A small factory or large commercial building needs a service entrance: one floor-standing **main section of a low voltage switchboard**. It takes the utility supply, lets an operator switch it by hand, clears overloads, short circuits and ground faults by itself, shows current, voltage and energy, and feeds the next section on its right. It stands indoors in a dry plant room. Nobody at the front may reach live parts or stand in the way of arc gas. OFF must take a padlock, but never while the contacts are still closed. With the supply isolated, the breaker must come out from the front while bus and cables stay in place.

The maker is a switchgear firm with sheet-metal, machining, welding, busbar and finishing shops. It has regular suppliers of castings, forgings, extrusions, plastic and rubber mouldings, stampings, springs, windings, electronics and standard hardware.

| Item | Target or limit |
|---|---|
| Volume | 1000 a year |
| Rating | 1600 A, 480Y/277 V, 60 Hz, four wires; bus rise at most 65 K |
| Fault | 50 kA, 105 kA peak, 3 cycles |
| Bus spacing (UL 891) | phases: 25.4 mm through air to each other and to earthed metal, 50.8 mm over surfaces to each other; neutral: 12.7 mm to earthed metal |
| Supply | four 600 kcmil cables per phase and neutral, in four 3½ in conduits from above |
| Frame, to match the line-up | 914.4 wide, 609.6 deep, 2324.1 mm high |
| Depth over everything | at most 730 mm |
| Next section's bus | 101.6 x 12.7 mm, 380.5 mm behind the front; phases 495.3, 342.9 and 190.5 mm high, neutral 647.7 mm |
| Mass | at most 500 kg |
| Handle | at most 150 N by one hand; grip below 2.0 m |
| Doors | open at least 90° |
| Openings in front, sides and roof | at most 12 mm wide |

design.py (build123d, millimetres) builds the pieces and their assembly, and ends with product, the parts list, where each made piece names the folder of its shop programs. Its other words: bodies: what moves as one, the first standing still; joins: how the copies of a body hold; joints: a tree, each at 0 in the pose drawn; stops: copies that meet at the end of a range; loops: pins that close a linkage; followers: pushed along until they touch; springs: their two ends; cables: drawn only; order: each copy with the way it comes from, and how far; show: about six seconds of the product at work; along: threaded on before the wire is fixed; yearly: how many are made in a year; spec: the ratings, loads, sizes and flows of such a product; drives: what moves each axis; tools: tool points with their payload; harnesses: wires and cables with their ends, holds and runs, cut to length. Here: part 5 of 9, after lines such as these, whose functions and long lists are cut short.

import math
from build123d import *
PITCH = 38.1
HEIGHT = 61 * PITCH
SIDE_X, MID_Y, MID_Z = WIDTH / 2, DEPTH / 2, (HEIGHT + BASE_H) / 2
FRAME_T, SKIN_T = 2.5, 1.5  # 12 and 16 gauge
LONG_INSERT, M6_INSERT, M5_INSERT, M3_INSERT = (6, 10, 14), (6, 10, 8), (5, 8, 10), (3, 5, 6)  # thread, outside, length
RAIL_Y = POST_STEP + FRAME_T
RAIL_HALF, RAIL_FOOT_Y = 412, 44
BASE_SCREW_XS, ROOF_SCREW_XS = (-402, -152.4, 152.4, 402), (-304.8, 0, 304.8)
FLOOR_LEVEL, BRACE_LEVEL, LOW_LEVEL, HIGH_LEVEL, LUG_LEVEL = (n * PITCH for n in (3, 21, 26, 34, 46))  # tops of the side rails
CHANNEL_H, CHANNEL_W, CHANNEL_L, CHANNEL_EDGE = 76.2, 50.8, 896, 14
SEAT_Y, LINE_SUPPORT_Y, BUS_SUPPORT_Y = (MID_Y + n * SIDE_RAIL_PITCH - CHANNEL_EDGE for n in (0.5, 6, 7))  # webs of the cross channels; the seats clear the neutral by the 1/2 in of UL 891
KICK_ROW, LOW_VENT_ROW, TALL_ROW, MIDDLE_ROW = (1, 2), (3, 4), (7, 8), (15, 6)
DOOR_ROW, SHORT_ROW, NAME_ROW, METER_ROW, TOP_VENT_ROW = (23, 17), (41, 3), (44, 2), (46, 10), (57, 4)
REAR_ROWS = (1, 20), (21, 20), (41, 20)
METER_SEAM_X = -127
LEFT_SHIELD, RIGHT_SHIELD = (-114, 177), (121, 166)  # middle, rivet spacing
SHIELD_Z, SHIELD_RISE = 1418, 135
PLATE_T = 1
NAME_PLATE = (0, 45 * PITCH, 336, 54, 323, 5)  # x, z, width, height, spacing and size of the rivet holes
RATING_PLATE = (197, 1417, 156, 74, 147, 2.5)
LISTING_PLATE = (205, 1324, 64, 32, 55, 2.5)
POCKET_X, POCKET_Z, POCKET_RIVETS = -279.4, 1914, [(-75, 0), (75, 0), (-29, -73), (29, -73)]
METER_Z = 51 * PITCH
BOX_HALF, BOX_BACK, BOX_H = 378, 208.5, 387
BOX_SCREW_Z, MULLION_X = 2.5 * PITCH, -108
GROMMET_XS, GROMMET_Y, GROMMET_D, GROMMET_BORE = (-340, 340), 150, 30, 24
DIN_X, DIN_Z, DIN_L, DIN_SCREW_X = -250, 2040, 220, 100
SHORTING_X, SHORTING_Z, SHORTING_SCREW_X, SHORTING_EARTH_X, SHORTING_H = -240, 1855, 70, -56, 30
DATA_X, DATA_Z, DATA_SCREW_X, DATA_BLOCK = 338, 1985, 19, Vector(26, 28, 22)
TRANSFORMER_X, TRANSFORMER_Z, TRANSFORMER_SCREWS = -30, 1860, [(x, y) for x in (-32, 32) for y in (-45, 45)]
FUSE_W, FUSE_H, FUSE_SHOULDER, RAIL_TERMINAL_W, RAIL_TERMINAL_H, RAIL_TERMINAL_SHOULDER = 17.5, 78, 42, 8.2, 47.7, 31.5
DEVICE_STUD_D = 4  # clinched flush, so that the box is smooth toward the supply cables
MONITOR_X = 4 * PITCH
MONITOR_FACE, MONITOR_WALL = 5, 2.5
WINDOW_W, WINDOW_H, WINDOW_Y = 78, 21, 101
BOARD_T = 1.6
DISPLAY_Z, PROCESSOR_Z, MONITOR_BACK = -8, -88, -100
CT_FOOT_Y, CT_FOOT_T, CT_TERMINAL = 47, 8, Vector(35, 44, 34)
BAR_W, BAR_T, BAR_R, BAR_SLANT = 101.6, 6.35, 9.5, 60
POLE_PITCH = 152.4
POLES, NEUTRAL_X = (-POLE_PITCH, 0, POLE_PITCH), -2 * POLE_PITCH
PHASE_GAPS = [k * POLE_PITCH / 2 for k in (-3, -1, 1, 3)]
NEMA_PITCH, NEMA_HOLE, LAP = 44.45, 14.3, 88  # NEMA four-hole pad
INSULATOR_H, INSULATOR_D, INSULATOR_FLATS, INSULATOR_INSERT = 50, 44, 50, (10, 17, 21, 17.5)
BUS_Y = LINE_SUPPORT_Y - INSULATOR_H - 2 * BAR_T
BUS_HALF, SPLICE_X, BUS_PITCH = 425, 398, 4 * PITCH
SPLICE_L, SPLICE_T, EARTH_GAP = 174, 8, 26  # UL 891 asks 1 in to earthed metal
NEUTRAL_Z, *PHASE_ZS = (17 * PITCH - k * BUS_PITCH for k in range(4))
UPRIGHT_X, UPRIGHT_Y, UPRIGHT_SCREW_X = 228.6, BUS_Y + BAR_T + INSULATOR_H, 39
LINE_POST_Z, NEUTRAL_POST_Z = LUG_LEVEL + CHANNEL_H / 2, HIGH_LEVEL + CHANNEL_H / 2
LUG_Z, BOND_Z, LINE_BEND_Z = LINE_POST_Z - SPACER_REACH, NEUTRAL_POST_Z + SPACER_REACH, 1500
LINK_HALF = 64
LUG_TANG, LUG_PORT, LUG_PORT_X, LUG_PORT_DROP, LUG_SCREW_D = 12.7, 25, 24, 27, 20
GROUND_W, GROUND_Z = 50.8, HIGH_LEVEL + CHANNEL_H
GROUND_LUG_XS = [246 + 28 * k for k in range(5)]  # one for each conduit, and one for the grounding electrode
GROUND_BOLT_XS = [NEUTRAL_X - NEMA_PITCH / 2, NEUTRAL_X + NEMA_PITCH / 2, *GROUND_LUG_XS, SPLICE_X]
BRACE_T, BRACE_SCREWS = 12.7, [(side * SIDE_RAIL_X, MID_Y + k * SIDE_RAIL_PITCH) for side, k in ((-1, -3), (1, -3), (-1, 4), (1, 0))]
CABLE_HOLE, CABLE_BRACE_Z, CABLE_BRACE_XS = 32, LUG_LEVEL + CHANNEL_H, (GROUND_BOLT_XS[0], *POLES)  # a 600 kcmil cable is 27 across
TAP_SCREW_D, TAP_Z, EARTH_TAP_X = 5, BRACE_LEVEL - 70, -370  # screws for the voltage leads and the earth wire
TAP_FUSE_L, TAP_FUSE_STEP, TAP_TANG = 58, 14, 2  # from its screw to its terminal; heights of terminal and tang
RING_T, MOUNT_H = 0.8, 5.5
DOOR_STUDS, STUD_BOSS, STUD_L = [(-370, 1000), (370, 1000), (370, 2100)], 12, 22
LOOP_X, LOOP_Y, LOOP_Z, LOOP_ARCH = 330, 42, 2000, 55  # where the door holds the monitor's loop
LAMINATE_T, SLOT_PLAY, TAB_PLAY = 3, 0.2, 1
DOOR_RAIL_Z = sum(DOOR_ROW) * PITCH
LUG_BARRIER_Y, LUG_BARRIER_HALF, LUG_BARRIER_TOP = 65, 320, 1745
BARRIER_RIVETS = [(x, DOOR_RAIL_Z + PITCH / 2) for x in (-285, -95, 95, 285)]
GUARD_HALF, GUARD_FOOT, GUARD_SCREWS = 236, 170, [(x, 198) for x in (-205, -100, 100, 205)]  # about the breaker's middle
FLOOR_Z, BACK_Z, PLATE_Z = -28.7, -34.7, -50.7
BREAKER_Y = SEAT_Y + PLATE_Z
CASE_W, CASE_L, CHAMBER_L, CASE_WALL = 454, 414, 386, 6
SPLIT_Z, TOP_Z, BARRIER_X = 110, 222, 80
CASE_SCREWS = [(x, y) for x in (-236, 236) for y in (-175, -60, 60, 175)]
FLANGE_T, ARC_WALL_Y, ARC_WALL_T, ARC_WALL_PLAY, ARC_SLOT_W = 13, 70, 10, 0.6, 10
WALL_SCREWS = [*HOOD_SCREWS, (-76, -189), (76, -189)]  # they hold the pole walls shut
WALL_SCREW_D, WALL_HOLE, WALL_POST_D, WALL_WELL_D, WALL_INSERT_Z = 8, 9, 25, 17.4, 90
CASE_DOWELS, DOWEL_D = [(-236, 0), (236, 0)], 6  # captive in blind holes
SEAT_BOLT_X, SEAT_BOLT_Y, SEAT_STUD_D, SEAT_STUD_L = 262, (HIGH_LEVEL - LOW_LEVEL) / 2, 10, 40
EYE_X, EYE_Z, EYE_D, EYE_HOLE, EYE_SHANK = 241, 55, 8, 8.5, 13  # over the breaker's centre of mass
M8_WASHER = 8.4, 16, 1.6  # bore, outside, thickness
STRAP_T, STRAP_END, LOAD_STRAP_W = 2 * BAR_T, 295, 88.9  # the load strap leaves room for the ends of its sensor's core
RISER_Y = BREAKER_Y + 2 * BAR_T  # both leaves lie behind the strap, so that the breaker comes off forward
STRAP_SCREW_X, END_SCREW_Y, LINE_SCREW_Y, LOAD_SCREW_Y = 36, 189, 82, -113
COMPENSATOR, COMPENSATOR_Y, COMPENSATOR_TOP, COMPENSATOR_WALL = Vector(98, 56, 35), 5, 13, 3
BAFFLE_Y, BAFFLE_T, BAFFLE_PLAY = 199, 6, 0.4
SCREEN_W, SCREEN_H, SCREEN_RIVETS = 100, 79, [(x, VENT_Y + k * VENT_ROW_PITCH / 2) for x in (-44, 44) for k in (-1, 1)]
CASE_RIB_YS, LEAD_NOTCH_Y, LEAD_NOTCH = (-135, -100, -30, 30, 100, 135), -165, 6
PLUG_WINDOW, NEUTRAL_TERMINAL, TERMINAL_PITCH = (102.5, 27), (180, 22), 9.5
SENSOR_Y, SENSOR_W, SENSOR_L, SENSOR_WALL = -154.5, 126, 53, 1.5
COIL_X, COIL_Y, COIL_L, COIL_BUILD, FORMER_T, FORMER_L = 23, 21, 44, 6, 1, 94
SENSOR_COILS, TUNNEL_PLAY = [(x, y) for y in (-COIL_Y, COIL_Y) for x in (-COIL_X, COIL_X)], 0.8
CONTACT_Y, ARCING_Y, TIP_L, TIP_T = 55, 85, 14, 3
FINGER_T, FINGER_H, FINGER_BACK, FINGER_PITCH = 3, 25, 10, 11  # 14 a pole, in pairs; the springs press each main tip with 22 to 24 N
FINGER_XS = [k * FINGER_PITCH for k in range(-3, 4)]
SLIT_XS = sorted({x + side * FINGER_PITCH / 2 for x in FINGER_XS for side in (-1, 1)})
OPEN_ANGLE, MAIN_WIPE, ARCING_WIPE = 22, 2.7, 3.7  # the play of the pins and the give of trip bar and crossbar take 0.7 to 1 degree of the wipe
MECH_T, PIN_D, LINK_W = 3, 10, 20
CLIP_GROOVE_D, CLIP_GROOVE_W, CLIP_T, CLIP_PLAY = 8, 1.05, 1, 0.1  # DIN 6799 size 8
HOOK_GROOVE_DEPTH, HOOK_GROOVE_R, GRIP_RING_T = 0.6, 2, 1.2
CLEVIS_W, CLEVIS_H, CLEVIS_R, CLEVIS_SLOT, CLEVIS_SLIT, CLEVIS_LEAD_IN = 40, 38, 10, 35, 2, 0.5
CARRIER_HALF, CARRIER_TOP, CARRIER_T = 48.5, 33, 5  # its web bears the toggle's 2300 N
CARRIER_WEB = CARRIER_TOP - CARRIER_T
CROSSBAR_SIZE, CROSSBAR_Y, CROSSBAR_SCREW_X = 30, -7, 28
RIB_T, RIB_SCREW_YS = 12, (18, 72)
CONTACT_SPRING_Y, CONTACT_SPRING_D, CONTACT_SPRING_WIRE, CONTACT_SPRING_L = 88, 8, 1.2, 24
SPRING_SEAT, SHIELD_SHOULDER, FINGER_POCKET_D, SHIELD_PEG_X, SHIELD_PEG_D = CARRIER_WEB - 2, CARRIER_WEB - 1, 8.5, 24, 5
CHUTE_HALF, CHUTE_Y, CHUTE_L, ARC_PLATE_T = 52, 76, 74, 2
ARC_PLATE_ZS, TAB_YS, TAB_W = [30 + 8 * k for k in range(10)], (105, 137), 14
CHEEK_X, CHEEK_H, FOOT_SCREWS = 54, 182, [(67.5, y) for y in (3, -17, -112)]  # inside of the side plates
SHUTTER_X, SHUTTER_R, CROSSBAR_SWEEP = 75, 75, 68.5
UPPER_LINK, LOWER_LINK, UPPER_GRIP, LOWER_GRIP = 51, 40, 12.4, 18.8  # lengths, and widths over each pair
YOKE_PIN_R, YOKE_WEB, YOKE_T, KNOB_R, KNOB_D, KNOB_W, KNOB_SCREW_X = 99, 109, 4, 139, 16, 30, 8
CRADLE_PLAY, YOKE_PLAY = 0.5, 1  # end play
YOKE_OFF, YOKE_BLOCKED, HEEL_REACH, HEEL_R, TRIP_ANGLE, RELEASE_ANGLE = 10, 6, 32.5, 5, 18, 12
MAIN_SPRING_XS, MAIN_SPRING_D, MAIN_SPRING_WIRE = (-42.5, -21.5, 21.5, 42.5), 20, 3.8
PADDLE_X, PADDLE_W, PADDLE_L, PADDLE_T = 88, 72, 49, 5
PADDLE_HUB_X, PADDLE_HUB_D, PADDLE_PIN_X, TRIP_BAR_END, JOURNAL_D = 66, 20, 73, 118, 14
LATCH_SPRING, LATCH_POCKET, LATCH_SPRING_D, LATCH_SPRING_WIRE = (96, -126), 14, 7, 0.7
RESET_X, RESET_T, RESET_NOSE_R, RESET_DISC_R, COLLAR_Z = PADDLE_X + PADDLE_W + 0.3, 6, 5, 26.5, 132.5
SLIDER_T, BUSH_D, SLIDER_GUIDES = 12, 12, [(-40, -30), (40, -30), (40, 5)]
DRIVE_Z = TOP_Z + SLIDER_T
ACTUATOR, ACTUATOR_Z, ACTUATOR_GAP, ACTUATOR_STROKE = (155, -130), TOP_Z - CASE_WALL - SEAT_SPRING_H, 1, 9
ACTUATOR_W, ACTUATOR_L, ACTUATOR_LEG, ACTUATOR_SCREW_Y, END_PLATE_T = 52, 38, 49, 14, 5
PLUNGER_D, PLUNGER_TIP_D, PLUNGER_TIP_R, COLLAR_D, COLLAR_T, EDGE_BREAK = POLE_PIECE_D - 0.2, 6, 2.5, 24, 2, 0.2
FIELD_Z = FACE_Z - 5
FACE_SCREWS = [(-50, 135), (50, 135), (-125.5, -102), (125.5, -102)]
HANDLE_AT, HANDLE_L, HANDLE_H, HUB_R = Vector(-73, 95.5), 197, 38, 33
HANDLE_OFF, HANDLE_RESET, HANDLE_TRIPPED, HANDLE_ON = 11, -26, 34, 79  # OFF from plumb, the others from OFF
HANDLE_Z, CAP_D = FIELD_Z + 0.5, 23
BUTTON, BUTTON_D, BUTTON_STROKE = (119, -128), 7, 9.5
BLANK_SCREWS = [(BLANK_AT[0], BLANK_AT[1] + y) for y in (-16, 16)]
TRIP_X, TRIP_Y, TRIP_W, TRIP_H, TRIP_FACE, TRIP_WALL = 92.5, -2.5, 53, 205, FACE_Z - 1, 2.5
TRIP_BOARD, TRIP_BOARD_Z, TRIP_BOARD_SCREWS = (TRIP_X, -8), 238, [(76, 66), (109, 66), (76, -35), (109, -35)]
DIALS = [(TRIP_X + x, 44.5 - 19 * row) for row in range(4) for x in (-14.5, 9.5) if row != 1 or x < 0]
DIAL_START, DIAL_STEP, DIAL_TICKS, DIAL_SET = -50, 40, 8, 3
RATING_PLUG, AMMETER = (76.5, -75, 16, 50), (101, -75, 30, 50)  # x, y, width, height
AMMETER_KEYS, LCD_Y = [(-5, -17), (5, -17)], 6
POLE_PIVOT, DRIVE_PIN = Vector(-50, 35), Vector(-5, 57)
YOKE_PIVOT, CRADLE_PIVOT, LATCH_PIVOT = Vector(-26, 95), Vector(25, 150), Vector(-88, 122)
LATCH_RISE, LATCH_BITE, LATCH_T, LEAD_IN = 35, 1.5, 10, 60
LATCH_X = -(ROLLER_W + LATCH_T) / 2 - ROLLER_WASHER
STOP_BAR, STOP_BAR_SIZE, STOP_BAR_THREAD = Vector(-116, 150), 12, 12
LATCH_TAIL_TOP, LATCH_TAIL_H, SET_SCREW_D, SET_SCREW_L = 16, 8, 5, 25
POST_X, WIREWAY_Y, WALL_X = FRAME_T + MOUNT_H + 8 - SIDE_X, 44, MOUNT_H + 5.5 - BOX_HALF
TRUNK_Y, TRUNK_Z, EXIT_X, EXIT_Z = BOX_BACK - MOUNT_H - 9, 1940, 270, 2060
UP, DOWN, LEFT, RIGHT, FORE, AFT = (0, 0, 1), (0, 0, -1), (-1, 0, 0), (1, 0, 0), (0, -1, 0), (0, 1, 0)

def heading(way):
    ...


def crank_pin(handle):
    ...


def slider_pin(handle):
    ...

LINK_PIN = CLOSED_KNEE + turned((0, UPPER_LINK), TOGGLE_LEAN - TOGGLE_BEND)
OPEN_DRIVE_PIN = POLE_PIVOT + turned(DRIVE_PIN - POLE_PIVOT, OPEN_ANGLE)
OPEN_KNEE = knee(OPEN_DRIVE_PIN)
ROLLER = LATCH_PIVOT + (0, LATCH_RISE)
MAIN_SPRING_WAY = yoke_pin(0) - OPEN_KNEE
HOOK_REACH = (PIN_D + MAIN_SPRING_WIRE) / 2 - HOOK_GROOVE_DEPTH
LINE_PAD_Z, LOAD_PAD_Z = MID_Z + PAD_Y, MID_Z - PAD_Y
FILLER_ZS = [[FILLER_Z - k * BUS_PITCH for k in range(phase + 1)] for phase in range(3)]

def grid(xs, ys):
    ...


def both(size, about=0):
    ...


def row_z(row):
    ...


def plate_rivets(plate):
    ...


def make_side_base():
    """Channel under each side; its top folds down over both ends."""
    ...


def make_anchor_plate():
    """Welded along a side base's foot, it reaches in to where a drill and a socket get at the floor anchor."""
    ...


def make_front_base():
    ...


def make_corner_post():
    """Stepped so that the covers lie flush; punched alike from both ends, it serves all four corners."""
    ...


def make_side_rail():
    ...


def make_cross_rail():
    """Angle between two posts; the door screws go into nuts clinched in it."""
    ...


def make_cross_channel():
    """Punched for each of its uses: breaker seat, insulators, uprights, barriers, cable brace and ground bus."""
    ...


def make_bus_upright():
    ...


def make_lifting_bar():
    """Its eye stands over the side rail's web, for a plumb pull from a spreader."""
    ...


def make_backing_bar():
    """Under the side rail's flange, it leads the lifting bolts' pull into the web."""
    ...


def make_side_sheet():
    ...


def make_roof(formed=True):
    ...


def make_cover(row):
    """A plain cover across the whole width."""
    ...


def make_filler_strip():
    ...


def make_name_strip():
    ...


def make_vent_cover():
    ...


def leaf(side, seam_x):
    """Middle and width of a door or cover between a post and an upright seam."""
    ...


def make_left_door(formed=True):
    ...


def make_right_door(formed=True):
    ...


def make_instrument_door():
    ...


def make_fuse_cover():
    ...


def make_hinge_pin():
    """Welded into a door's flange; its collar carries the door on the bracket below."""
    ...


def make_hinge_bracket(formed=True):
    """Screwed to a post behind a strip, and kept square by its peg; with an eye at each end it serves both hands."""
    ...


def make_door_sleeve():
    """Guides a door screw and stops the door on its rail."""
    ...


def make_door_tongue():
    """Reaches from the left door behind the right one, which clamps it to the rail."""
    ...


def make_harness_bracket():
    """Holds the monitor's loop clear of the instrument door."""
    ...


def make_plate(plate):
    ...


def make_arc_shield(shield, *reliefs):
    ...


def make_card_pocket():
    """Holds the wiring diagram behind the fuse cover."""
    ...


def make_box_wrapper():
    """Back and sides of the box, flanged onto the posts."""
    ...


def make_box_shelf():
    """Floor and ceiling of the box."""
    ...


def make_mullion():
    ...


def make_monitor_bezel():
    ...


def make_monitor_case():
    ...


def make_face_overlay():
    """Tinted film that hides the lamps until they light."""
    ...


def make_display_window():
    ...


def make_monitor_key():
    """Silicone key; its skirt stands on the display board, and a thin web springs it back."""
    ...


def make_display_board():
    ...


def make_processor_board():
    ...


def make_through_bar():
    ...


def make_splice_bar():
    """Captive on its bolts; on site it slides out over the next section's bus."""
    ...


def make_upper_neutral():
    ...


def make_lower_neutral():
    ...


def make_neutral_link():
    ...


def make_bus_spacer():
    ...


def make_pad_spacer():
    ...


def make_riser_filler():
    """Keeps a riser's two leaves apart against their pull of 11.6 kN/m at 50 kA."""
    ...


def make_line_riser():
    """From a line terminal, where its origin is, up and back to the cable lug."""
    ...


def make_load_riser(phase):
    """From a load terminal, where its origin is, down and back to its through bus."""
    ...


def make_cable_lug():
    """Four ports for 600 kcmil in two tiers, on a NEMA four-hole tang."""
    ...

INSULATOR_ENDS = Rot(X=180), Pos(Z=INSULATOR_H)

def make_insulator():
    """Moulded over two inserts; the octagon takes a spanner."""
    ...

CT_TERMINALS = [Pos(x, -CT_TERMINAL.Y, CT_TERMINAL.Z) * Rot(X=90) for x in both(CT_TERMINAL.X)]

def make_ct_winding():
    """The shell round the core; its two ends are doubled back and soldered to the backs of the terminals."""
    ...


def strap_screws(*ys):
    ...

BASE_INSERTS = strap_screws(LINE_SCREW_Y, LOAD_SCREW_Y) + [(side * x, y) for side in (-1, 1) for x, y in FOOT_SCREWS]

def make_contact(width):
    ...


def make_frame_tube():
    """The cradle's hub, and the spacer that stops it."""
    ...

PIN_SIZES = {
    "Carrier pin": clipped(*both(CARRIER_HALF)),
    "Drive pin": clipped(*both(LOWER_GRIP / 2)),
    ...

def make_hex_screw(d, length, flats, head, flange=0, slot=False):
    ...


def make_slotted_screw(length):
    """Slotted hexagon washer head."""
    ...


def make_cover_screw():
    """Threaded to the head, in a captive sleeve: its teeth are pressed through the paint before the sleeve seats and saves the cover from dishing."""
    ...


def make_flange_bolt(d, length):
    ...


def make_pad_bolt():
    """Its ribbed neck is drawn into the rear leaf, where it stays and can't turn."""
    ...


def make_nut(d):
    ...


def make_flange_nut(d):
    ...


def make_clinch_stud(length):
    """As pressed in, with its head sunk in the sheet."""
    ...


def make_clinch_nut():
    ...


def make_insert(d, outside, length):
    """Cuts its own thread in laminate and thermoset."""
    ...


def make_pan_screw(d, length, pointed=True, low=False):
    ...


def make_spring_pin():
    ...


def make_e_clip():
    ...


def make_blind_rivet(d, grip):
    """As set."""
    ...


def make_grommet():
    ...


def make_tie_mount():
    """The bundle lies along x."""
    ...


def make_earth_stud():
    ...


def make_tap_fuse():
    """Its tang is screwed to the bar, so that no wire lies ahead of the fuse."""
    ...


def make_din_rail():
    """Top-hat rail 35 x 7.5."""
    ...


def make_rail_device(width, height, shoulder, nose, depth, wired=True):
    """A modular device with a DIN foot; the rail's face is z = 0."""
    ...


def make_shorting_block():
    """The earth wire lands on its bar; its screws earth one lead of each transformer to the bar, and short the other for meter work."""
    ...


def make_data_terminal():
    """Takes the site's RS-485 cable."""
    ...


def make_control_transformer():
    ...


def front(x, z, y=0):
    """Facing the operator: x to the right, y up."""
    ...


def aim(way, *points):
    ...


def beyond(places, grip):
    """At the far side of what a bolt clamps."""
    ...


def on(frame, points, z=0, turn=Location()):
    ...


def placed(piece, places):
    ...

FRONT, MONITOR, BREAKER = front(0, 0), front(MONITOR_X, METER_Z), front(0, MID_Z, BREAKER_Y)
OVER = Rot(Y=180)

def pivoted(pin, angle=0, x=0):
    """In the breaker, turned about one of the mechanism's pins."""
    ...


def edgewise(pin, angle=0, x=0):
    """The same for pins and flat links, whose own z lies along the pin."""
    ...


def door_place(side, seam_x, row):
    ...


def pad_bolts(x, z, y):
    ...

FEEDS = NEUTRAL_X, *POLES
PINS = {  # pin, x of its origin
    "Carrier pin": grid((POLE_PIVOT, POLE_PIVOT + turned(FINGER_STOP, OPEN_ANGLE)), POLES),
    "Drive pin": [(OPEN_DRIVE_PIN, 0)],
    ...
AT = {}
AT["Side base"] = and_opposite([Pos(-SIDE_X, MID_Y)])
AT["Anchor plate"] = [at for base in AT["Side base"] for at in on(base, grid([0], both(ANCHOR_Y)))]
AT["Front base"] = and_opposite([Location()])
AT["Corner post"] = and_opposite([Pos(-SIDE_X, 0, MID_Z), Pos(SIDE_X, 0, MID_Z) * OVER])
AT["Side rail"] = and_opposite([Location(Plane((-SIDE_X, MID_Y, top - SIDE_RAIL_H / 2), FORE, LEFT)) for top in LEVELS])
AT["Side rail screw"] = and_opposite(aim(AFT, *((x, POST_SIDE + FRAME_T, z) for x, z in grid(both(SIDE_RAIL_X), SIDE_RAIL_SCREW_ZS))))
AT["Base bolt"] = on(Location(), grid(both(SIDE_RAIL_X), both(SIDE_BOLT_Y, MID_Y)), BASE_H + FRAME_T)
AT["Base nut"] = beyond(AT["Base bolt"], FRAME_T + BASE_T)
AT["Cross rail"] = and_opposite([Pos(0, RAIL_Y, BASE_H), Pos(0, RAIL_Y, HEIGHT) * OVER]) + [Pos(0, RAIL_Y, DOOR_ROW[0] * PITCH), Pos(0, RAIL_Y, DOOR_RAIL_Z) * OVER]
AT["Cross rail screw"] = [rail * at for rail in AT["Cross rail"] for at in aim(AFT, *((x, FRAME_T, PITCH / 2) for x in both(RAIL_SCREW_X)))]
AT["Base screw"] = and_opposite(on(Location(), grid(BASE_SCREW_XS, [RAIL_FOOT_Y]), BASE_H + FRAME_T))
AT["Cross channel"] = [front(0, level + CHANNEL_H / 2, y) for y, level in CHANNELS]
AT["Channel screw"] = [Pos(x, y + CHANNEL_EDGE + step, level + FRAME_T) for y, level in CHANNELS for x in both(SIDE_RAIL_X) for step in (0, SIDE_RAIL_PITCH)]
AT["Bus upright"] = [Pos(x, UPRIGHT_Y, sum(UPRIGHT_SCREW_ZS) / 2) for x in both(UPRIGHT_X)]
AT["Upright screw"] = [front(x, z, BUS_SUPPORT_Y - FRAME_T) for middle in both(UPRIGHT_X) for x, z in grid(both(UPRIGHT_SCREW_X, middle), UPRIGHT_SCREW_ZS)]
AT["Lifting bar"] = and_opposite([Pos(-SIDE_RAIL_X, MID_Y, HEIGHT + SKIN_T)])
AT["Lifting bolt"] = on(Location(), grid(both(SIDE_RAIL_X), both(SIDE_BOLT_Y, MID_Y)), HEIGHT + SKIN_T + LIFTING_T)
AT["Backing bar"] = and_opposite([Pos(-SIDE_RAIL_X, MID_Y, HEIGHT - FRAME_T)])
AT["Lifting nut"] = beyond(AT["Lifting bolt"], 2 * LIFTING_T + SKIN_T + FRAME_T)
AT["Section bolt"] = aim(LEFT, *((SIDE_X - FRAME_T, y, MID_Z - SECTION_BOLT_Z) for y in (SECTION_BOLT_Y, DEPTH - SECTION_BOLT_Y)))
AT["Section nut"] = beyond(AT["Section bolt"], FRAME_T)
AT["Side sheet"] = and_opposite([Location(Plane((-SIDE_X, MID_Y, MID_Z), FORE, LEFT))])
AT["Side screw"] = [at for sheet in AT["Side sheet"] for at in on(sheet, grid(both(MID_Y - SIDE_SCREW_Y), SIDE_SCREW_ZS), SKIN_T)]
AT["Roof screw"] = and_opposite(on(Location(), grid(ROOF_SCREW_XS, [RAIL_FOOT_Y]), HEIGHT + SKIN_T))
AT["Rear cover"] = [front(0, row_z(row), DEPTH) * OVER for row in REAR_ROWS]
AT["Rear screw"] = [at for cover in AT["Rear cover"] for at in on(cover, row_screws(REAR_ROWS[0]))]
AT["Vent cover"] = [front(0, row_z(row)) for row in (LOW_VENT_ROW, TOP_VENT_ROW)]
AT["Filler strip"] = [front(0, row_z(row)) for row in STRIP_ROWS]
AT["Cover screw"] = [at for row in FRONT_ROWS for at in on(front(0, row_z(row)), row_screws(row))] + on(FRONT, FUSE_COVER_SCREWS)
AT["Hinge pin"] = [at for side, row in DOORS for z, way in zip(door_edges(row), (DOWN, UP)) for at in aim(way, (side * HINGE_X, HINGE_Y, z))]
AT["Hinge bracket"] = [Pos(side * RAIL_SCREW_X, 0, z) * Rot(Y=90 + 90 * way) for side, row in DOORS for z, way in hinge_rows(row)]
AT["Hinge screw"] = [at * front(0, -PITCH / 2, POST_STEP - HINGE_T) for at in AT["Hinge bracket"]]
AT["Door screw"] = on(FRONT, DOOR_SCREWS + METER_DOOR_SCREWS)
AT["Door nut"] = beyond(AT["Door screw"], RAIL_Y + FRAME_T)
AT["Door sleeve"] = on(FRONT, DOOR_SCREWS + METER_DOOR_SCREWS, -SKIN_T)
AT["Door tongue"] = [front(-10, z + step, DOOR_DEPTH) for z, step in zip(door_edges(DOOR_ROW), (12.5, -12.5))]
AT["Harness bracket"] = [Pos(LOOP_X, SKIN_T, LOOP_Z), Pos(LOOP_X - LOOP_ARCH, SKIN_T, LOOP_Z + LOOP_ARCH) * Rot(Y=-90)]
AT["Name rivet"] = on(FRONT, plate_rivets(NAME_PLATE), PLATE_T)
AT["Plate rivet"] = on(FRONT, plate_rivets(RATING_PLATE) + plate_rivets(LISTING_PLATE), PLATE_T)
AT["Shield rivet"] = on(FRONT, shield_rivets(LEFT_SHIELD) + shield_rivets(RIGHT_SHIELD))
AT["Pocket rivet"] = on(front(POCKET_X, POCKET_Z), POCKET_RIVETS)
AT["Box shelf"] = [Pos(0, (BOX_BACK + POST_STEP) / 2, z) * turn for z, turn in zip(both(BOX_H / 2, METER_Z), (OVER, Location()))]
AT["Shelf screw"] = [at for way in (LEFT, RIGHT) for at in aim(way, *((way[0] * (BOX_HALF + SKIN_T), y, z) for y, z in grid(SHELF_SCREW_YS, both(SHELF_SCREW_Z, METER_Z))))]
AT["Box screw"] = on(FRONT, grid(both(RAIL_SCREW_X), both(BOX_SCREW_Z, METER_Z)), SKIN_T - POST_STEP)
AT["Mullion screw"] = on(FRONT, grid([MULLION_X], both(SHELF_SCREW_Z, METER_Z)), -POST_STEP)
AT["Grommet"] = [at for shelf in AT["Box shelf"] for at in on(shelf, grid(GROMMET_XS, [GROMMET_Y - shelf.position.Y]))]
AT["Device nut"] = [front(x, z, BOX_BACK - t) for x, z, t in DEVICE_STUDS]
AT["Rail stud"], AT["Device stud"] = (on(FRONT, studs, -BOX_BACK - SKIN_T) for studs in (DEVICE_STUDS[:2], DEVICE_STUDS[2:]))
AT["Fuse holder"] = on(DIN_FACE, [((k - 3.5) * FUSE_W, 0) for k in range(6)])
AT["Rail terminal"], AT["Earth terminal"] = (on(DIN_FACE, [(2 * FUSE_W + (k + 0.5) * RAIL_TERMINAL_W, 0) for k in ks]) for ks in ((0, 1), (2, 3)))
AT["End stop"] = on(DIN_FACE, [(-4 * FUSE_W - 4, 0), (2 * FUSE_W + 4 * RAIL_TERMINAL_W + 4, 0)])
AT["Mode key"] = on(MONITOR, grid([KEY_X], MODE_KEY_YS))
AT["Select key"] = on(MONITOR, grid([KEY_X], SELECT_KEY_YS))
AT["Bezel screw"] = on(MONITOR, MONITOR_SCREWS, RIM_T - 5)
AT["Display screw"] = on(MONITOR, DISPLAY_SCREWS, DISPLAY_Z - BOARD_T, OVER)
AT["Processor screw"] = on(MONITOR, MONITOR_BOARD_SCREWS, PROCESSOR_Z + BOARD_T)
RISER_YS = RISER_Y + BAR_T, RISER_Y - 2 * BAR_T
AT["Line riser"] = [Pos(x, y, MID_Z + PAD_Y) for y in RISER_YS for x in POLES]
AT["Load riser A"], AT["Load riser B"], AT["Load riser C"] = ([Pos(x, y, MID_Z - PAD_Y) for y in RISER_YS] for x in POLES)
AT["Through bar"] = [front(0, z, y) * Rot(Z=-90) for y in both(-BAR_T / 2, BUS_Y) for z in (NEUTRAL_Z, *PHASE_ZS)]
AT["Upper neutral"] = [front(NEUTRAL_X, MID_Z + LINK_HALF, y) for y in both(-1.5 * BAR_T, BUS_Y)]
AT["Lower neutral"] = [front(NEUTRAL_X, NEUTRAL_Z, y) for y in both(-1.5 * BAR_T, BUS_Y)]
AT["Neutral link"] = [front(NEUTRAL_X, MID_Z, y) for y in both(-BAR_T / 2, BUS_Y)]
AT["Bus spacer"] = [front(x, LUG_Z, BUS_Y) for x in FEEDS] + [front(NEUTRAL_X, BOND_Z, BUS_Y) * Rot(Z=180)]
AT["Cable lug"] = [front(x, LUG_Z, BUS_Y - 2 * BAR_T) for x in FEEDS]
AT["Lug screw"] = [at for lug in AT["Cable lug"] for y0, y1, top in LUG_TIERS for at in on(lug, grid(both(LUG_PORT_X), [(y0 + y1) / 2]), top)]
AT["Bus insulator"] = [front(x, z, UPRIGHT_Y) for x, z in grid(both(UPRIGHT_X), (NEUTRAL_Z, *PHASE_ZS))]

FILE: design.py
AT["Riser insulator"] = [front(x, z, LINE_SUPPORT_Y) for x, z in [*grid(FEEDS, [LINE_POST_Z]), (NEUTRAL_X, NEUTRAL_POST_Z)]]
AT["Insulator insert"] = [at * end for at in AT["Bus insulator"] + AT["Riser insulator"] for end in INSULATOR_ENDS]
AT["Insulator bolt"] = beyond(AT["Bus insulator"] + AT["Riser insulator"], FRAME_T)
AT["Bus tie"] = [front(x, NEUTRAL_Z - 1.5 * BUS_PITCH, BUS_Y - BAR_T) for x in both(UPRIGHT_X)] + [front(-POLE_PITCH / 2, LINE_POST_Z, BUS_Y - 2 * BAR_T) * Rot(Z=90)]
AT["Bus support bolt"] = [at * Pos(Z=INSULATOR_H + 2 * BAR_T + BRACE_T) for at in AT["Bus insulator"]]
AT["Riser support bolt"] = [at * Pos(Z=INSULATOR_H + 4 * BAR_T + BRACE_T) for at in AT["Riser insulator"][:-1]]
AT["Neutral support bolt"] = [AT["Riser insulator"][-1] * Pos(Z=INSULATOR_H + 4 * BAR_T)]
BUS_JOINTS = [*zip(FEEDS, (NEUTRAL_Z, *PHASE_ZS)), *grid([NEUTRAL_X], both(LINK_HALF, MID_Z))]
BREAKER_PADS = [(x, z) for z in (LOAD_PAD_Z, LINE_PAD_Z) for x in POLES]
AT["Pad spacer"] = [front(x, z, RISER_Y) for x, z in BREAKER_PADS]
AT["Pad bolt"] = [at for x, z in BREAKER_PADS for at in pad_bolts(x, z, RISER_Y)]
AT["Riser filler"] = [front(x, z, RISER_Y) for x, zs in zip(POLES, FILLER_ZS) for z in zs]
AT["Filler nut"] = [at * Pos(Z=2 * BAR_T) for at in AT["Riser filler"]]
AT["Filler bolt"] = beyond(AT["Filler nut"], 4 * BAR_T)
AT["Joint bolt"] = [at for x, z in BUS_JOINTS for at in pad_bolts(x, z, BUS_Y)] + pad_bolts(NEUTRAL_X, BOND_Z, BUS_Y)[1::2]
AT["Jumper bolt"] = pad_bolts(NEUTRAL_X, BOND_Z, BUS_Y + BAR_T)[::2]
AT["Lug bolt"] = [at for x in FEEDS for at in pad_bolts(x, LUG_Z, BUS_Y)]
AT["Splice bar"] = [front(SIDE_X - EARTH_GAP - SPLICE_L / 2, z, y) for y in both(BAR_T + SPLICE_T / 2, BUS_Y) for z in (NEUTRAL_Z, *PHASE_ZS)]
AT["Splice bolt"] = aim(AFT, *((SPLICE_X, BUS_Y + BAR_T + SPLICE_T, z) for bus in (NEUTRAL_Z, *PHASE_ZS) for z in both(NEMA_PITCH / 2, bus)))
GRIPS = {"Joint bolt": 4 * BAR_T, "Jumper bolt": 5 * BAR_T, "Lug bolt": 4 * BAR_T + LUG_TANG, "Splice bolt": 2 * BAR_T + 2 * SPLICE_T, "Pad bolt": 4 * BAR_T + STRAP_T}
AT["Conical washer"] = [at for name, grip in GRIPS.items() for at in beyond(AT[name], grip)]
AT["Joint nut"] = [at * Pos(Z=3) for at in AT["Conical washer"]]
GROUND = Pos(0, LINE_SUPPORT_Y + GROUND_W / 2, GROUND_Z)
AT["Ground lug"] = on(GROUND, grid(GROUND_LUG_XS, [0]), BAR_T)
AT["Ground bolt"] = on(GROUND, grid(GROUND_BOLT_XS, [0]), 2 * BAR_T)
AT["Ground nut"] = beyond(AT["Ground bolt"], 2 * BAR_T + FRAME_T)
AT["Transformer body"] = AT["Transformer core"] = on(Location(), [*grid(POLES, [RISER_Y]), (NEUTRAL_X, BUS_Y)], BRACE_LEVEL + BRACE_T)
AT["Metering winding"], AT["Neutral winding"] = AT["Transformer body"][:3], AT["Transformer body"][3:]
AT["Transformer terminal"] = [body * at for body in AT["Transformer body"] for at in CT_TERMINALS]
AT["Secondary screw"] = [at * Pos(Z=RING_T) for at in AT["Transformer terminal"]]
AT["Transformer screw"] = [at for body in AT["Transformer body"] for at in on(body, grid([0], both(CT_FOOT_Y)), CT_FOOT_T)]
AT["Brace screw"] = on(Location(), BRACE_SCREWS, BRACE_LEVEL + BRACE_T)
AT["Cable brace bolt"] = on(Location(), grid(CABLE_BRACE_XS, [LINE_SUPPORT_Y + GROUND_W / 2]), CABLE_BRACE_Z + BRACE_T)
AT["Cable brace nut"] = beyond(AT["Cable brace bolt"], BRACE_T + FRAME_T)
AT["Phase barrier"] = [Location(Plane.YZ.offset(x)) for x in PHASE_GAPS]
AT["Barrier rivet"] = on(FRONT, BARRIER_RIVETS, -LUG_BARRIER_Y - LAMINATE_T, OVER)
AT["Barrier screw"] = on(Location(), grid(ROOF_SCREW_XS, [RAIL_FOOT_Y]), DOOR_RAIL_Z + FRAME_T)

AT["Mounting plate"] = [BREAKER * Rot(Z=angle) * Pos(0, SEAT_BOLT_Y, BACK_Z) for angle in (0, 180)]
AT["Seat nut"] = on(BREAKER, [(x, y) for y in both(SEAT_BOLT_Y) for x in both(SEAT_BOLT_X)], BACK_Z)
AT["Seat stud"] = beyond(AT["Seat nut"], BACK_Z - PLATE_Z + FRAME_T)
EYE_GRIP = CASE_WALL - 2 * (SPLIT_Z - FLANGE_T - EYE_Z - EYE_D) * math.tan(math.radians(1))
AT["Lifting eye"] = [BREAKER * Pos(x, CASE_RIB_YS[-1] + EYE_GRIP / 2, EYE_Z) * Location(Plane.ZX) for x in both(EYE_X)]
AT["Eye washer"], AT["Eye nut"] = (beyond(AT["Lifting eye"], EYE_GRIP + t) for t in (0, M8_WASHER[2]))
AT["Guard screw"] = on(BREAKER, GUARD_SCREWS, TOP_Z + LAMINATE_T)
AT["Line strap"] = AT["Load strap"] = on(BREAKER, grid(POLES, [0]))
AT["Strap screw"] = on(BREAKER, strap_screws(LINE_SCREW_Y) + strap_screws(LOAD_SCREW_Y), STRAP_T)
AT["Terminal screw"] = on(BREAKER, strap_screws(END_SCREW_Y), STRAP_T + ARC_PLATE_T) + on(BREAKER, strap_screws(-END_SCREW_Y), STRAP_T)
AT["Terminal insert"] = [at for plate in AT["Mounting plate"] for at in on(plate, strap_screws(END_SCREW_Y - SEAT_BOLT_Y))]
AT["Fixed contact"] = on(BREAKER, [(x, CONTACT_Y) for pole in POLES for x in both(2 * FINGER_PITCH, pole)], STRAP_T)
AT["Arcing contact"] = on(BREAKER, grid(POLES, [ARCING_Y]), STRAP_T)
SENSOR_PIECES = "Sensor case", "Sensor core", "Sensor yoke", "Sensor resin"
AT |= dict.fromkeys(SENSOR_PIECES, on(BREAKER, grid(POLES, [SENSOR_Y + SENSOR_L / 2]), STRAP_T / 2, Rot(X=90)))
AT["Coil former"], AT["Sensor coil"] = ([at for case in AT["Sensor case"] for at in on(case, points)] for points in (grid([0], both(COIL_Y)), SENSOR_COILS))
AT["Compensator core"] = on(BREAKER, grid(POLES, [COMPENSATOR_Y]), COMPENSATOR_TOP)
AT["Base insert"] = on(BREAKER, BASE_INSERTS)
AT["End barrier"], AT["Vent baffle"] = (on(BREAKER, grid(POLES, [y]), STRAP_T, Rot(X=90)) for y in both(BAFFLE_Y))
AT["Vent screen"] = [at * Pos(Z=BAFFLE_T / 2) for at in AT["Vent baffle"]]
AT["Screen rivet"] = [at for baffle in AT["Vent baffle"] for at in on(baffle, SCREEN_RIVETS, -BAFFLE_T / 2, OVER)]
AT["Pivot clevis"] = [pivoted(POLE_PIVOT, 0, x) for x in POLES]
AT["Pivot spring"] = [edgewise(POLE_PIVOT, 0, pole + x - CLEVIS_SLIT / 2) for pole in POLES for x in SLIT_XS]
AT["Contact carrier"] = AT["Spring shield"] = [pivoted(POLE_PIVOT, OPEN_ANGLE, x) for x in POLES]
MAIN_PAIR_XS = [pole + x for pole in POLES for x in FINGER_XS if x]
AT["Main finger"] = [pivoted(POLE_PIVOT, OPEN_ANGLE - MAIN_WIPE, x) for pair in MAIN_PAIR_XS for x in both(FINGER_T / 2, pair)]
AT["Arcing finger"] = [pivoted(POLE_PIVOT, OPEN_ANGLE - ARCING_WIPE, x) for pair in POLES for x in both(FINGER_T / 2, pair)]
AT["Moving contact"], AT["Arcing tip"] = (
    [at * Pos(0, y - POLE_PIVOT.X, STRAP_T + TIP_T - POLE_PIVOT.Y) for at in AT[name]] for name, y in (("Main finger", CONTACT_Y), ("Arcing finger", ARCING_Y))
)
AT["Contact spring"] = [pivoted(POLE_PIVOT, OPEN_ANGLE, x) * Pos(0, CONTACT_SPRING_Y, SPRING_SEAT - CONTACT_SPRING_L) for x in (*MAIN_PAIR_XS, *POLES)]
CARRIER, YOKE = AT["Contact carrier"][1], pivoted(YOKE_PIVOT, YOKE_OFF)
AT["Crossbar screw"] = [at for carrier in AT["Contact carrier"] for at in on(carrier, grid(both(CROSSBAR_SCREW_X), [CROSSBAR_Y]), CARRIER_TOP + CROSSBAR_SIZE)]
AT["Crossbar shutter"] = [edgewise(POLE_PIVOT, OPEN_ANGLE, x) for x in both(SHUTTER_X + LAMINATE_T / 2)]
AT["Rib screw"] = on(CARRIER, grid([0], RIB_SCREW_YS), CARRIER_WEB, OVER)
AT["Arc plate"] = [BREAKER * Pos(x, 0, z) for x in POLES for z in ARC_PLATE_ZS]
AT["Arc runner"] = on(BREAKER, grid(POLES, [0]), STRAP_T)
AT["Chute cheek"] = [edgewise(Vector(), 0, x) for pole in POLES for x in both(CHUTE_HALF + LAMINATE_T / 2, pole)]
AT |= {name: [edgewise(pin, 0, x) for pin, x in pins] for name, pins in PINS.items()}
AT |= {f"{name} clip": [edgewise(pin, -90, x + groove - CLIP_T / 2) for pin, x in pins for groove in PIN_SIZES[name][1]] for name, pins in PINS.items()}
AT["Knee pin clip"] = [edgewise(OPEN_KNEE, -90, x) for x in both((LOWER_GRIP + GRIP_RING_T) / 2 + CLIP_PLAY)]
AT["Upper link"] = [edgewise(LINK_PIN, heading(OPEN_KNEE - LINK_PIN), x) for x in both((UPPER_GRIP - MECH_T) / 2)]
AT["Lower link"] = [edgewise(OPEN_KNEE, heading(OPEN_DRIVE_PIN - OPEN_KNEE), x) for x in both((LOWER_GRIP - MECH_T) / 2)]
AT["Main spring"] = [pivoted(OPEN_KNEE, heading(MAIN_SPRING_WAY) - 90, x) * Pos(Z=-HOOK_REACH) * Rot(Z=90) for x in MAIN_SPRING_XS]
AT["Foot screw"] = on(BREAKER, [(side * x, y) for side in (-1, 1) for x, y in FOOT_SCREWS], MECH_T)
AT["Yoke bush"] = [YOKE * at for way in (LEFT, RIGHT) for at in aim(way, (way[0] * (CHEEK_X + MECH_T), 0, 0))]
AT["Rod bush"] = on(BREAKER, [crank_pin(0), slider_pin(0)], DRIVE_Z)
AT["Slider bush"] = AT["Slider insert"] = on(BREAKER, SLIDER_GUIDES, TOP_Z)
LINK_BUSH_L, YOKE_BUSH_L, SLIDER_BUSH_L = MECH_T + 0.5, YOKE_T + YOKE_PLAY, SLIDER_T + 0.2
AT["Yoke screw"] = [at * Pos(Z=YOKE_BUSH_L + 2) for at in AT["Yoke bush"]]
AT["Rod screw"], AT["Wrist screw"] = ([at * Pos(Z=LINK_BUSH_L + 2)] for at in AT["Rod bush"])
AT["Slider screw"] = [at * Pos(Z=SLIDER_BUSH_L + 2) for at in AT["Slider bush"]]
AT["Knob screw"], AT["Knob insert"] = (on(YOKE, grid(both(KNOB_SCREW_X), [0]), z, OVER) for z in (YOKE_WEB, YOKE_WEB + YOKE_T))
AT["Stop bar screw"] = [pivoted(STOP_BAR) * at for way in (LEFT, RIGHT) for at in aim(way, (way[0] * (CHEEK_X + MECH_T), 0, 0))]
AT["Latch set screw"], AT["Latch lock nut"] = (on(BREAKER, [(LATCH_X, STOP_BAR.X)], z) for z in (LATCH_PIVOT.Y + LATCH_TAIL_TOP + SET_SCREW_L, STOP_BAR.Y + STOP_BAR_SIZE / 2))
AT["Roller stud"] = [edgewise(ROLLER, 0, LATCH_X + LATCH_T / 2)]
AT["Cross pin"] = [pivoted(LATCH_PIVOT, 90, LATCH_X), pivoted(LATCH_PIVOT, 0, PADDLE_PIN_X)]
AT["Case screw"] = on(BREAKER, CASE_SCREWS, SPLIT_Z + FLANGE_T)
AT["Case nut"] = beyond(AT["Case screw"], 2 * FLANGE_T)
AT["Wall washer"], AT["Wall screw"] = (on(BREAKER, WALL_SCREWS, SPLIT_Z + FLANGE_T + t) for t in (0, M8_WASHER[2]))
AT["Wall insert"] = on(BREAKER, WALL_SCREWS, WALL_INSERT_Z, OVER)
AT["Case dowel"] = on(BREAKER, CASE_DOWELS, SPLIT_Z - 10)
AT["Actuator screw"], AT["Seat spring"] = (on(BREAKER, grid([ACTUATOR[0]], both(ACTUATOR_SCREW_Y, ACTUATOR[1])), z) for z in (TOP_Z, ACTUATOR_Z))
AT["Neutral terminal screw"] = on(BREAKER * Pos(NEUTRAL_TERMINAL), grid([0], both(1.5 * TERMINAL_PITCH)), TOP_Z + 7)
AT["Face screw"] = on(BREAKER, FACE_SCREWS, FIELD_Z - 3.8)
AT["Blank screw"] = on(BREAKER, BLANK_SCREWS, FIELD_Z + MECH_T)
AT["Dial switch"] = on(BREAKER, DIALS, TRIP_BOARD_Z + BOARD_T)
AT["Dial"] = [at * Rot(Z=DIAL_START + DIAL_SET * DIAL_STEP) for at in AT["Dial switch"]]
AT["Trip board screw"] = on(BREAKER, TRIP_BOARD_SCREWS, TRIP_BOARD_Z, OVER)
AT["Ammeter key"] = on(BREAKER * Pos(AMMETER[:2]), AMMETER_KEYS, TRIP_FACE)

HANDLE = BREAKER * Pos(HANDLE_AT) * Pos(Z=HANDLE_Z) * Rot(Z=HANDLE_OFF)
SOLENOID, COLLAR = (BREAKER * Pos(*ACTUATOR, z) for z in (ACTUATOR_Z, COLLAR_Z + COLLAR_T))
LATCH_SEAT = BREAKER * Pos(*LATCH_SPRING, SPLIT_Z - LATCH_POCKET)
BUTTON_SEAT = BREAKER * Pos(*BUTTON, TOP_Z)
LATCH_SPRING_L = LATCH_PIVOT.Y - PADDLE_T / 2 - SPLIT_Z + LATCH_POCKET
AT["Earth stud"] = on(FRONT, DOOR_STUDS, -SKIN_T, OVER)
AT["Earth nut"] = [at * Pos(Z=STUD_BOSS + RING_T) for at in AT["Earth stud"]]
BONDS = on(Location(), grid(ROOF_SCREW_XS[::2], [RAIL_FOOT_Y]), DOOR_ROW[0] * PITCH + FRAME_T)
AT["Bond screw"] = [at * Pos(Z=RING_T) for at in BONDS]
AT["Tap fuse"] = [front(x, TAP_Z - TAP_FUSE_L, RISER_YS[1]) for x in POLES]
TAPS = [front(NEUTRAL_X, TAP_Z, BUS_Y - 2 * BAR_T), GROUND * Pos(EARTH_TAP_X, 0, BAR_T)]
AT["Tap screw"] = [fuse * Pos(Z=TAP_TANG) for fuse in AT["Tap fuse"]] + [tap * Pos(Z=RING_T) for tap in TAPS]
MOUNTS = {  # the copy that it sticks on, its place, the way that it faces, the way of its bundle
    "brace": ("Front brace-1", (-370, 275, BRACE_LEVEL + BRACE_T), UP, AFT),
    "breaker side": ("Breaker cover-1", (205, BREAKER_Y - TOP_Z, MID_Z - 40), FORE, UP),
    "breaker foot": ("Breaker cover-1", (205, BREAKER_Y - TOP_Z, MID_Z - 175), FORE, UP),
    "breaker ceiling": ("Breaker cover-1", (150, BREAKER_Y - TOP_Z + CASE_WALL, MID_Z - 50), AFT, UP),
    **{f"post {k}": ("Corner post-1", (FRAME_T - SIDE_X, WIREWAY_Y, z), RIGHT, UP) for k, z in enumerate((1030, 1230, 1440, 1620), 1)},
    "channel": ("Cross channel-6", (EARTH_TAP_X, SEAT_Y + CHANNEL_W / 2, GROUND_Z), UP, FORE),
    "box entry": ("Box wrapper-1", (-BOX_HALF, GROMMET_Y, 1890), RIGHT, UP),
    "box corner": ("Box wrapper-1", (-BOX_HALF, GROMMET_Y, 2040), RIGHT, UP),
    "secondary": ("Box wrapper-1", (-100, BOX_BACK, DIN_Z + 45), FORE, RIGHT),
    **{f"trunk {k}": ("Box wrapper-1", (x, BOX_BACK, z), FORE, RIGHT) for k, (x, z) in enumerate(((-95, TRUNK_Z), (30, TRUNK_Z), (200, EXIT_Z)), 1)},
    "box exit": ("Box wrapper-1", (EXIT_X, BOX_BACK, LOOP_Z), FORE, UP),
    **{f"monitor {k}": ("Monitor case-1", (MONITOR_X + 61, -MONITOR_BACK, METER_Z + z), AFT, UP) for k, z in enumerate((42, -20), 1)},
    "monitor 3": ("Monitor case-1", (MONITOR_X + 10, -MONITOR_BACK, METER_Z), AFT, RIGHT),
}
AT["Tie mount"] = [Location(Plane(at, along, facing)) for _, at, facing, along in MOUNTS.values()]

if __name__ == "__main__":
    frame_screw, cover_screw, board_screw = make_slotted_screw(12), make_cover_screw(), make_pan_screw(2.9, 9.5)
    support_bolt, m8_nut, m10_nut, joint_bolt = make_flange_bolt(10, 40), make_nut(8), make_nut(10), make_flange_bolt(12, 50)
    e_clip, frame_tube, key = make_e_clip(), make_frame_tube(), make_monitor_key()
    insulator, winding, tip, spring_pin = make_insulator(), make_ct_winding(), make_contact(FINGER_T), make_spring_pin()
    terminal, m6_insert = make_rail_device(RAIL_TERMINAL_W, RAIL_TERMINAL_H, RAIL_TERMINAL_SHOULDER, 33.4, 42), make_insert(*M6_INSERT)
    assembly = Compound(children=[
        *placed(make_side_base(), AT["Side base"]),  # Side base
        *placed(make_anchor_plate(), AT["Anchor plate"]),  # Anchor plate
        *placed(make_front_base(), AT["Front base"]),  # Front base
        *placed(make_corner_post(), AT["Corner post"]),  # Corner post
        *placed(make_side_rail(), AT["Side rail"]),  # Side rail
        *placed(frame_screw, AT["Side rail screw"]),  # Side rail screw
        *placed(make_flange_bolt(10, 16), AT["Base bolt"]),  # Base bolt
        *placed(m10_nut, AT["Base nut"]),  # Base nut
        *placed(make_cross_rail(), AT["Cross rail"]),  # Cross rail
        *placed(frame_screw, AT["Cross rail screw"]),  # Cross rail screw
        *placed(frame_screw, AT["Base screw"]),  # Base screw
        *placed(make_cross_channel(), AT["Cross channel"]),  # Cross channel
        *placed(frame_screw, AT["Channel screw"]),  # Channel screw
        *placed(make_bus_upright(), AT["Bus upright"]),  # Bus upright
        *placed(frame_screw, AT["Upright screw"]),  # Upright screw
        *placed(make_lifting_bar(), AT["Lifting bar"]),  # Lifting bar
        *placed(make_backing_bar(), AT["Backing bar"]),  # Backing bar
        *placed(make_flange_bolt(10, 30), AT["Lifting bolt"]),  # Lifting bolt
        *placed(m10_nut, AT["Lifting nut"]),  # Lifting nut
        *placed(make_hex_screw(8, 30, 13, 5.3), AT["Section bolt"]),  # Section bolt
        *placed(m8_nut, AT["Section nut"]),  # Section nut
        *placed(make_side_sheet(), AT["Side sheet"]),  # Side sheet
        *placed(frame_screw, AT["Side screw"]),  # Side screw
        Pos(0, MID_Y, HEIGHT) * make_roof(),  # Roof-1
        *placed(frame_screw, AT["Roof screw"]),  # Roof screw
        *placed(make_cover(REAR_ROWS[0]), AT["Rear cover"]),  # Rear cover
        *placed(cover_screw, AT["Rear screw"]),  # Rear screw
        front(0, row_z(KICK_ROW)) * make_cover(KICK_ROW),  # Kick cover-1
        front(0, row_z(TALL_ROW)) * make_cover(TALL_ROW),  # Tall blank-1
        front(0, row_z(MIDDLE_ROW)) * make_cover(MIDDLE_ROW),  # Middle blank-1
        front(0, row_z(SHORT_ROW)) * make_cover(SHORT_ROW),  # Short blank-1
        front(0, row_z(NAME_ROW)) * make_name_strip(),  # Name strip-1
        *placed(make_vent_cover(), AT["Vent cover"]),  # Vent cover
        *placed(make_filler_strip(), AT["Filler strip"]),  # Filler strip
        front(leaf(-1, METER_SEAM_X)[0], METER_Z) * make_fuse_cover(),  # Fuse cover-1
        *placed(cover_screw, AT["Cover screw"]),  # Cover screw
        door_place(-1, 0, DOOR_ROW) * make_left_door(),  # Left door-1
        door_place(1, 0, DOOR_ROW) * make_right_door(),  # Right door-1
        door_place(1, METER_SEAM_X, METER_ROW) * make_instrument_door(),  # Instrument door-1
        *placed(make_hinge_pin(), AT["Hinge pin"]),  # Hinge pin
        *placed(make_hinge_bracket(), AT["Hinge bracket"]),  # Hinge bracket
        *placed(frame_screw, AT["Hinge screw"]),  # Hinge screw
        *placed(make_slotted_screw(30), AT["Door screw"]),  # Door screw
        *placed(make_clinch_nut(), AT["Door nut"]),  # Door nut
        *placed(make_door_sleeve(), AT["Door sleeve"]),  # Door sleeve
        *placed(make_door_tongue(), AT["Door tongue"]),  # Door tongue
        *placed(make_harness_bracket(), AT["Harness bracket"]),  # Harness bracket
        front(*NAME_PLATE[:2]) * make_plate(NAME_PLATE),  # Name plate-1
        front(*RATING_PLATE[:2]) * make_plate(RATING_PLATE),  # Rating plate-1
        front(*LISTING_PLATE[:2]) * make_plate(LISTING_PLATE),  # Listing plate-1
        front(LEFT_SHIELD[0], SHIELD_Z, SKIN_T) * make_arc_shield(LEFT_SHIELD),  # Left arc shield-1
        front(RIGHT_SHIELD[0], SHIELD_Z, SKIN_T) * make_arc_shield(RIGHT_SHIELD, plate_rivets(RATING_PLATE)[0]),  # Right arc shield-1
        front(POCKET_X, POCKET_Z, SKIN_T) * make_card_pocket(),  # Card pocket-1
        *placed(make_blind_rivet(4.8, SKIN_T + PLATE_T), AT["Name rivet"]),  # Name rivet
        *placed(make_blind_rivet(2.4, SKIN_T + PLATE_T), AT["Plate rivet"]),  # Plate rivet
        *placed(make_blind_rivet(3.2, 2 * SKIN_T), AT["Shield rivet"]),  # Shield rivet
        *placed(make_blind_rivet(3.2, SKIN_T + PLATE_T), AT["Pocket rivet"]),  # Pocket rivet
        Pos(Z=METER_Z) * make_box_wrapper(),  # Box wrapper-1
        *placed(make_box_shelf(), AT["Box shelf"]),  # Box shelf
        Pos(MULLION_X, RAIL_Y, METER_Z) * make_mullion(),  # Mullion-1
        *placed(frame_screw, AT["Shelf screw"]),  # Shelf screw
        *placed(frame_screw, AT["Box screw"]),  # Box screw
        *placed(frame_screw, AT["Mullion screw"]),  # Mullion screw
        *placed(make_grommet(), AT["Grommet"]),  # Grommet
        front(DIN_X, DIN_Z, BOX_BACK) * make_din_rail(),  # DIN rail-1
        *placed(make_rail_device(FUSE_W, FUSE_H, FUSE_SHOULDER, 45, 58), AT["Fuse holder"]),  # Fuse holder
        *placed(terminal, AT["Rail terminal"]),  # Rail terminal
        *placed(terminal, AT["Earth terminal"]),  # Earth terminal
        *placed(make_rail_device(8, 44, 20, 20, 28, wired=False), AT["End stop"]),  # End stop
        front(SHORTING_X, SHORTING_Z, BOX_BACK) * make_shorting_block(),  # Shorting block-1
        front(DATA_X, DATA_Z, BOX_BACK) * make_data_terminal(),  # Data terminal-1
        front(TRANSFORMER_X, TRANSFORMER_Z, BOX_BACK) * make_control_transformer(),  # Control transformer-1
        *placed(make_clinch_stud(8), AT["Rail stud"]),  # Rail stud
        *placed(make_clinch_stud(12), AT["Device stud"]),  # Device stud
        *placed(make_flange_nut(DEVICE_STUD_D), AT["Device nut"]),  # Device nut
        *placed(make_tie_mount(), AT["Tie mount"]),  # Tie mount
        *placed(make_earth_stud(), AT["Earth stud"]),  # Earth stud
        *placed(make_nut(TAP_SCREW_D), AT["Earth nut"]),  # Earth nut
        *placed(frame_screw, AT["Bond screw"]),  # Bond screw
        *placed(make_tap_fuse(), AT["Tap fuse"]),  # Tap fuse
        *placed(make_pan_screw(TAP_SCREW_D, 8, False), AT["Tap screw"]),  # Tap screw
        MONITOR * make_monitor_bezel(),  # Monitor bezel-1
        MONITOR * make_monitor_case(),  # Monitor case-1
        MONITOR * Pos(0, WINDOW_Y, MONITOR_FACE) * make_display_window(),  # Display window-1
        MONITOR * Pos(Z=MONITOR_FACE) * make_face_overlay(),  # Face overlay-1
        *placed(key, AT["Mode key"]),  # Mode key
        *placed(key, AT["Select key"]),  # Select key
        MONITOR * Pos(Z=DISPLAY_Z - BOARD_T) * make_display_board(),  # Display board-1
        MONITOR * Pos(Z=PROCESSOR_Z) * make_processor_board(),  # Processor board-1
        *placed(make_pan_screw(4.2, 25), AT["Bezel screw"]),  # Bezel screw
        *placed(board_screw, AT["Display screw"]),  # Display screw
        *placed(board_screw, AT["Processor screw"]),  # Processor screw

        *placed(make_line_riser(), AT["Line riser"]),  # Line riser
        *placed(make_load_riser(0), AT["Load riser A"]),  # Load riser A
        *placed(make_load_riser(1), AT["Load riser B"]),  # Load riser B
        *placed(make_load_riser(2), AT["Load riser C"]),  # Load riser C
        *placed(make_through_bar(), AT["Through bar"]),  # Through bar
        *placed(make_splice_bar(), AT["Splice bar"]),  # Splice bar
        *placed(make_upper_neutral(), AT["Upper neutral"]),  # Upper neutral
        *placed(make_lower_neutral(), AT["Lower neutral"]),  # Lower neutral
        *placed(make_neutral_link(), AT["Neutral link"]),  # Neutral link
        *placed(make_bus_spacer(), AT["Bus spacer"]),  # Bus spacer
        *placed(make_pad_spacer(), AT["Pad spacer"]),  # Pad spacer
        *placed(make_pad_bolt(), AT["Pad bolt"]),  # Pad bolt
        *placed(make_riser_filler(), AT["Riser filler"]),  # Riser filler
        *placed(support_bolt, AT["Filler bolt"]),  # Filler bolt
        *placed(m10_nut, AT["Filler nut"]),  # Filler nut
        *placed(make_cable_lug(), AT["Cable lug"]),  # Cable lug
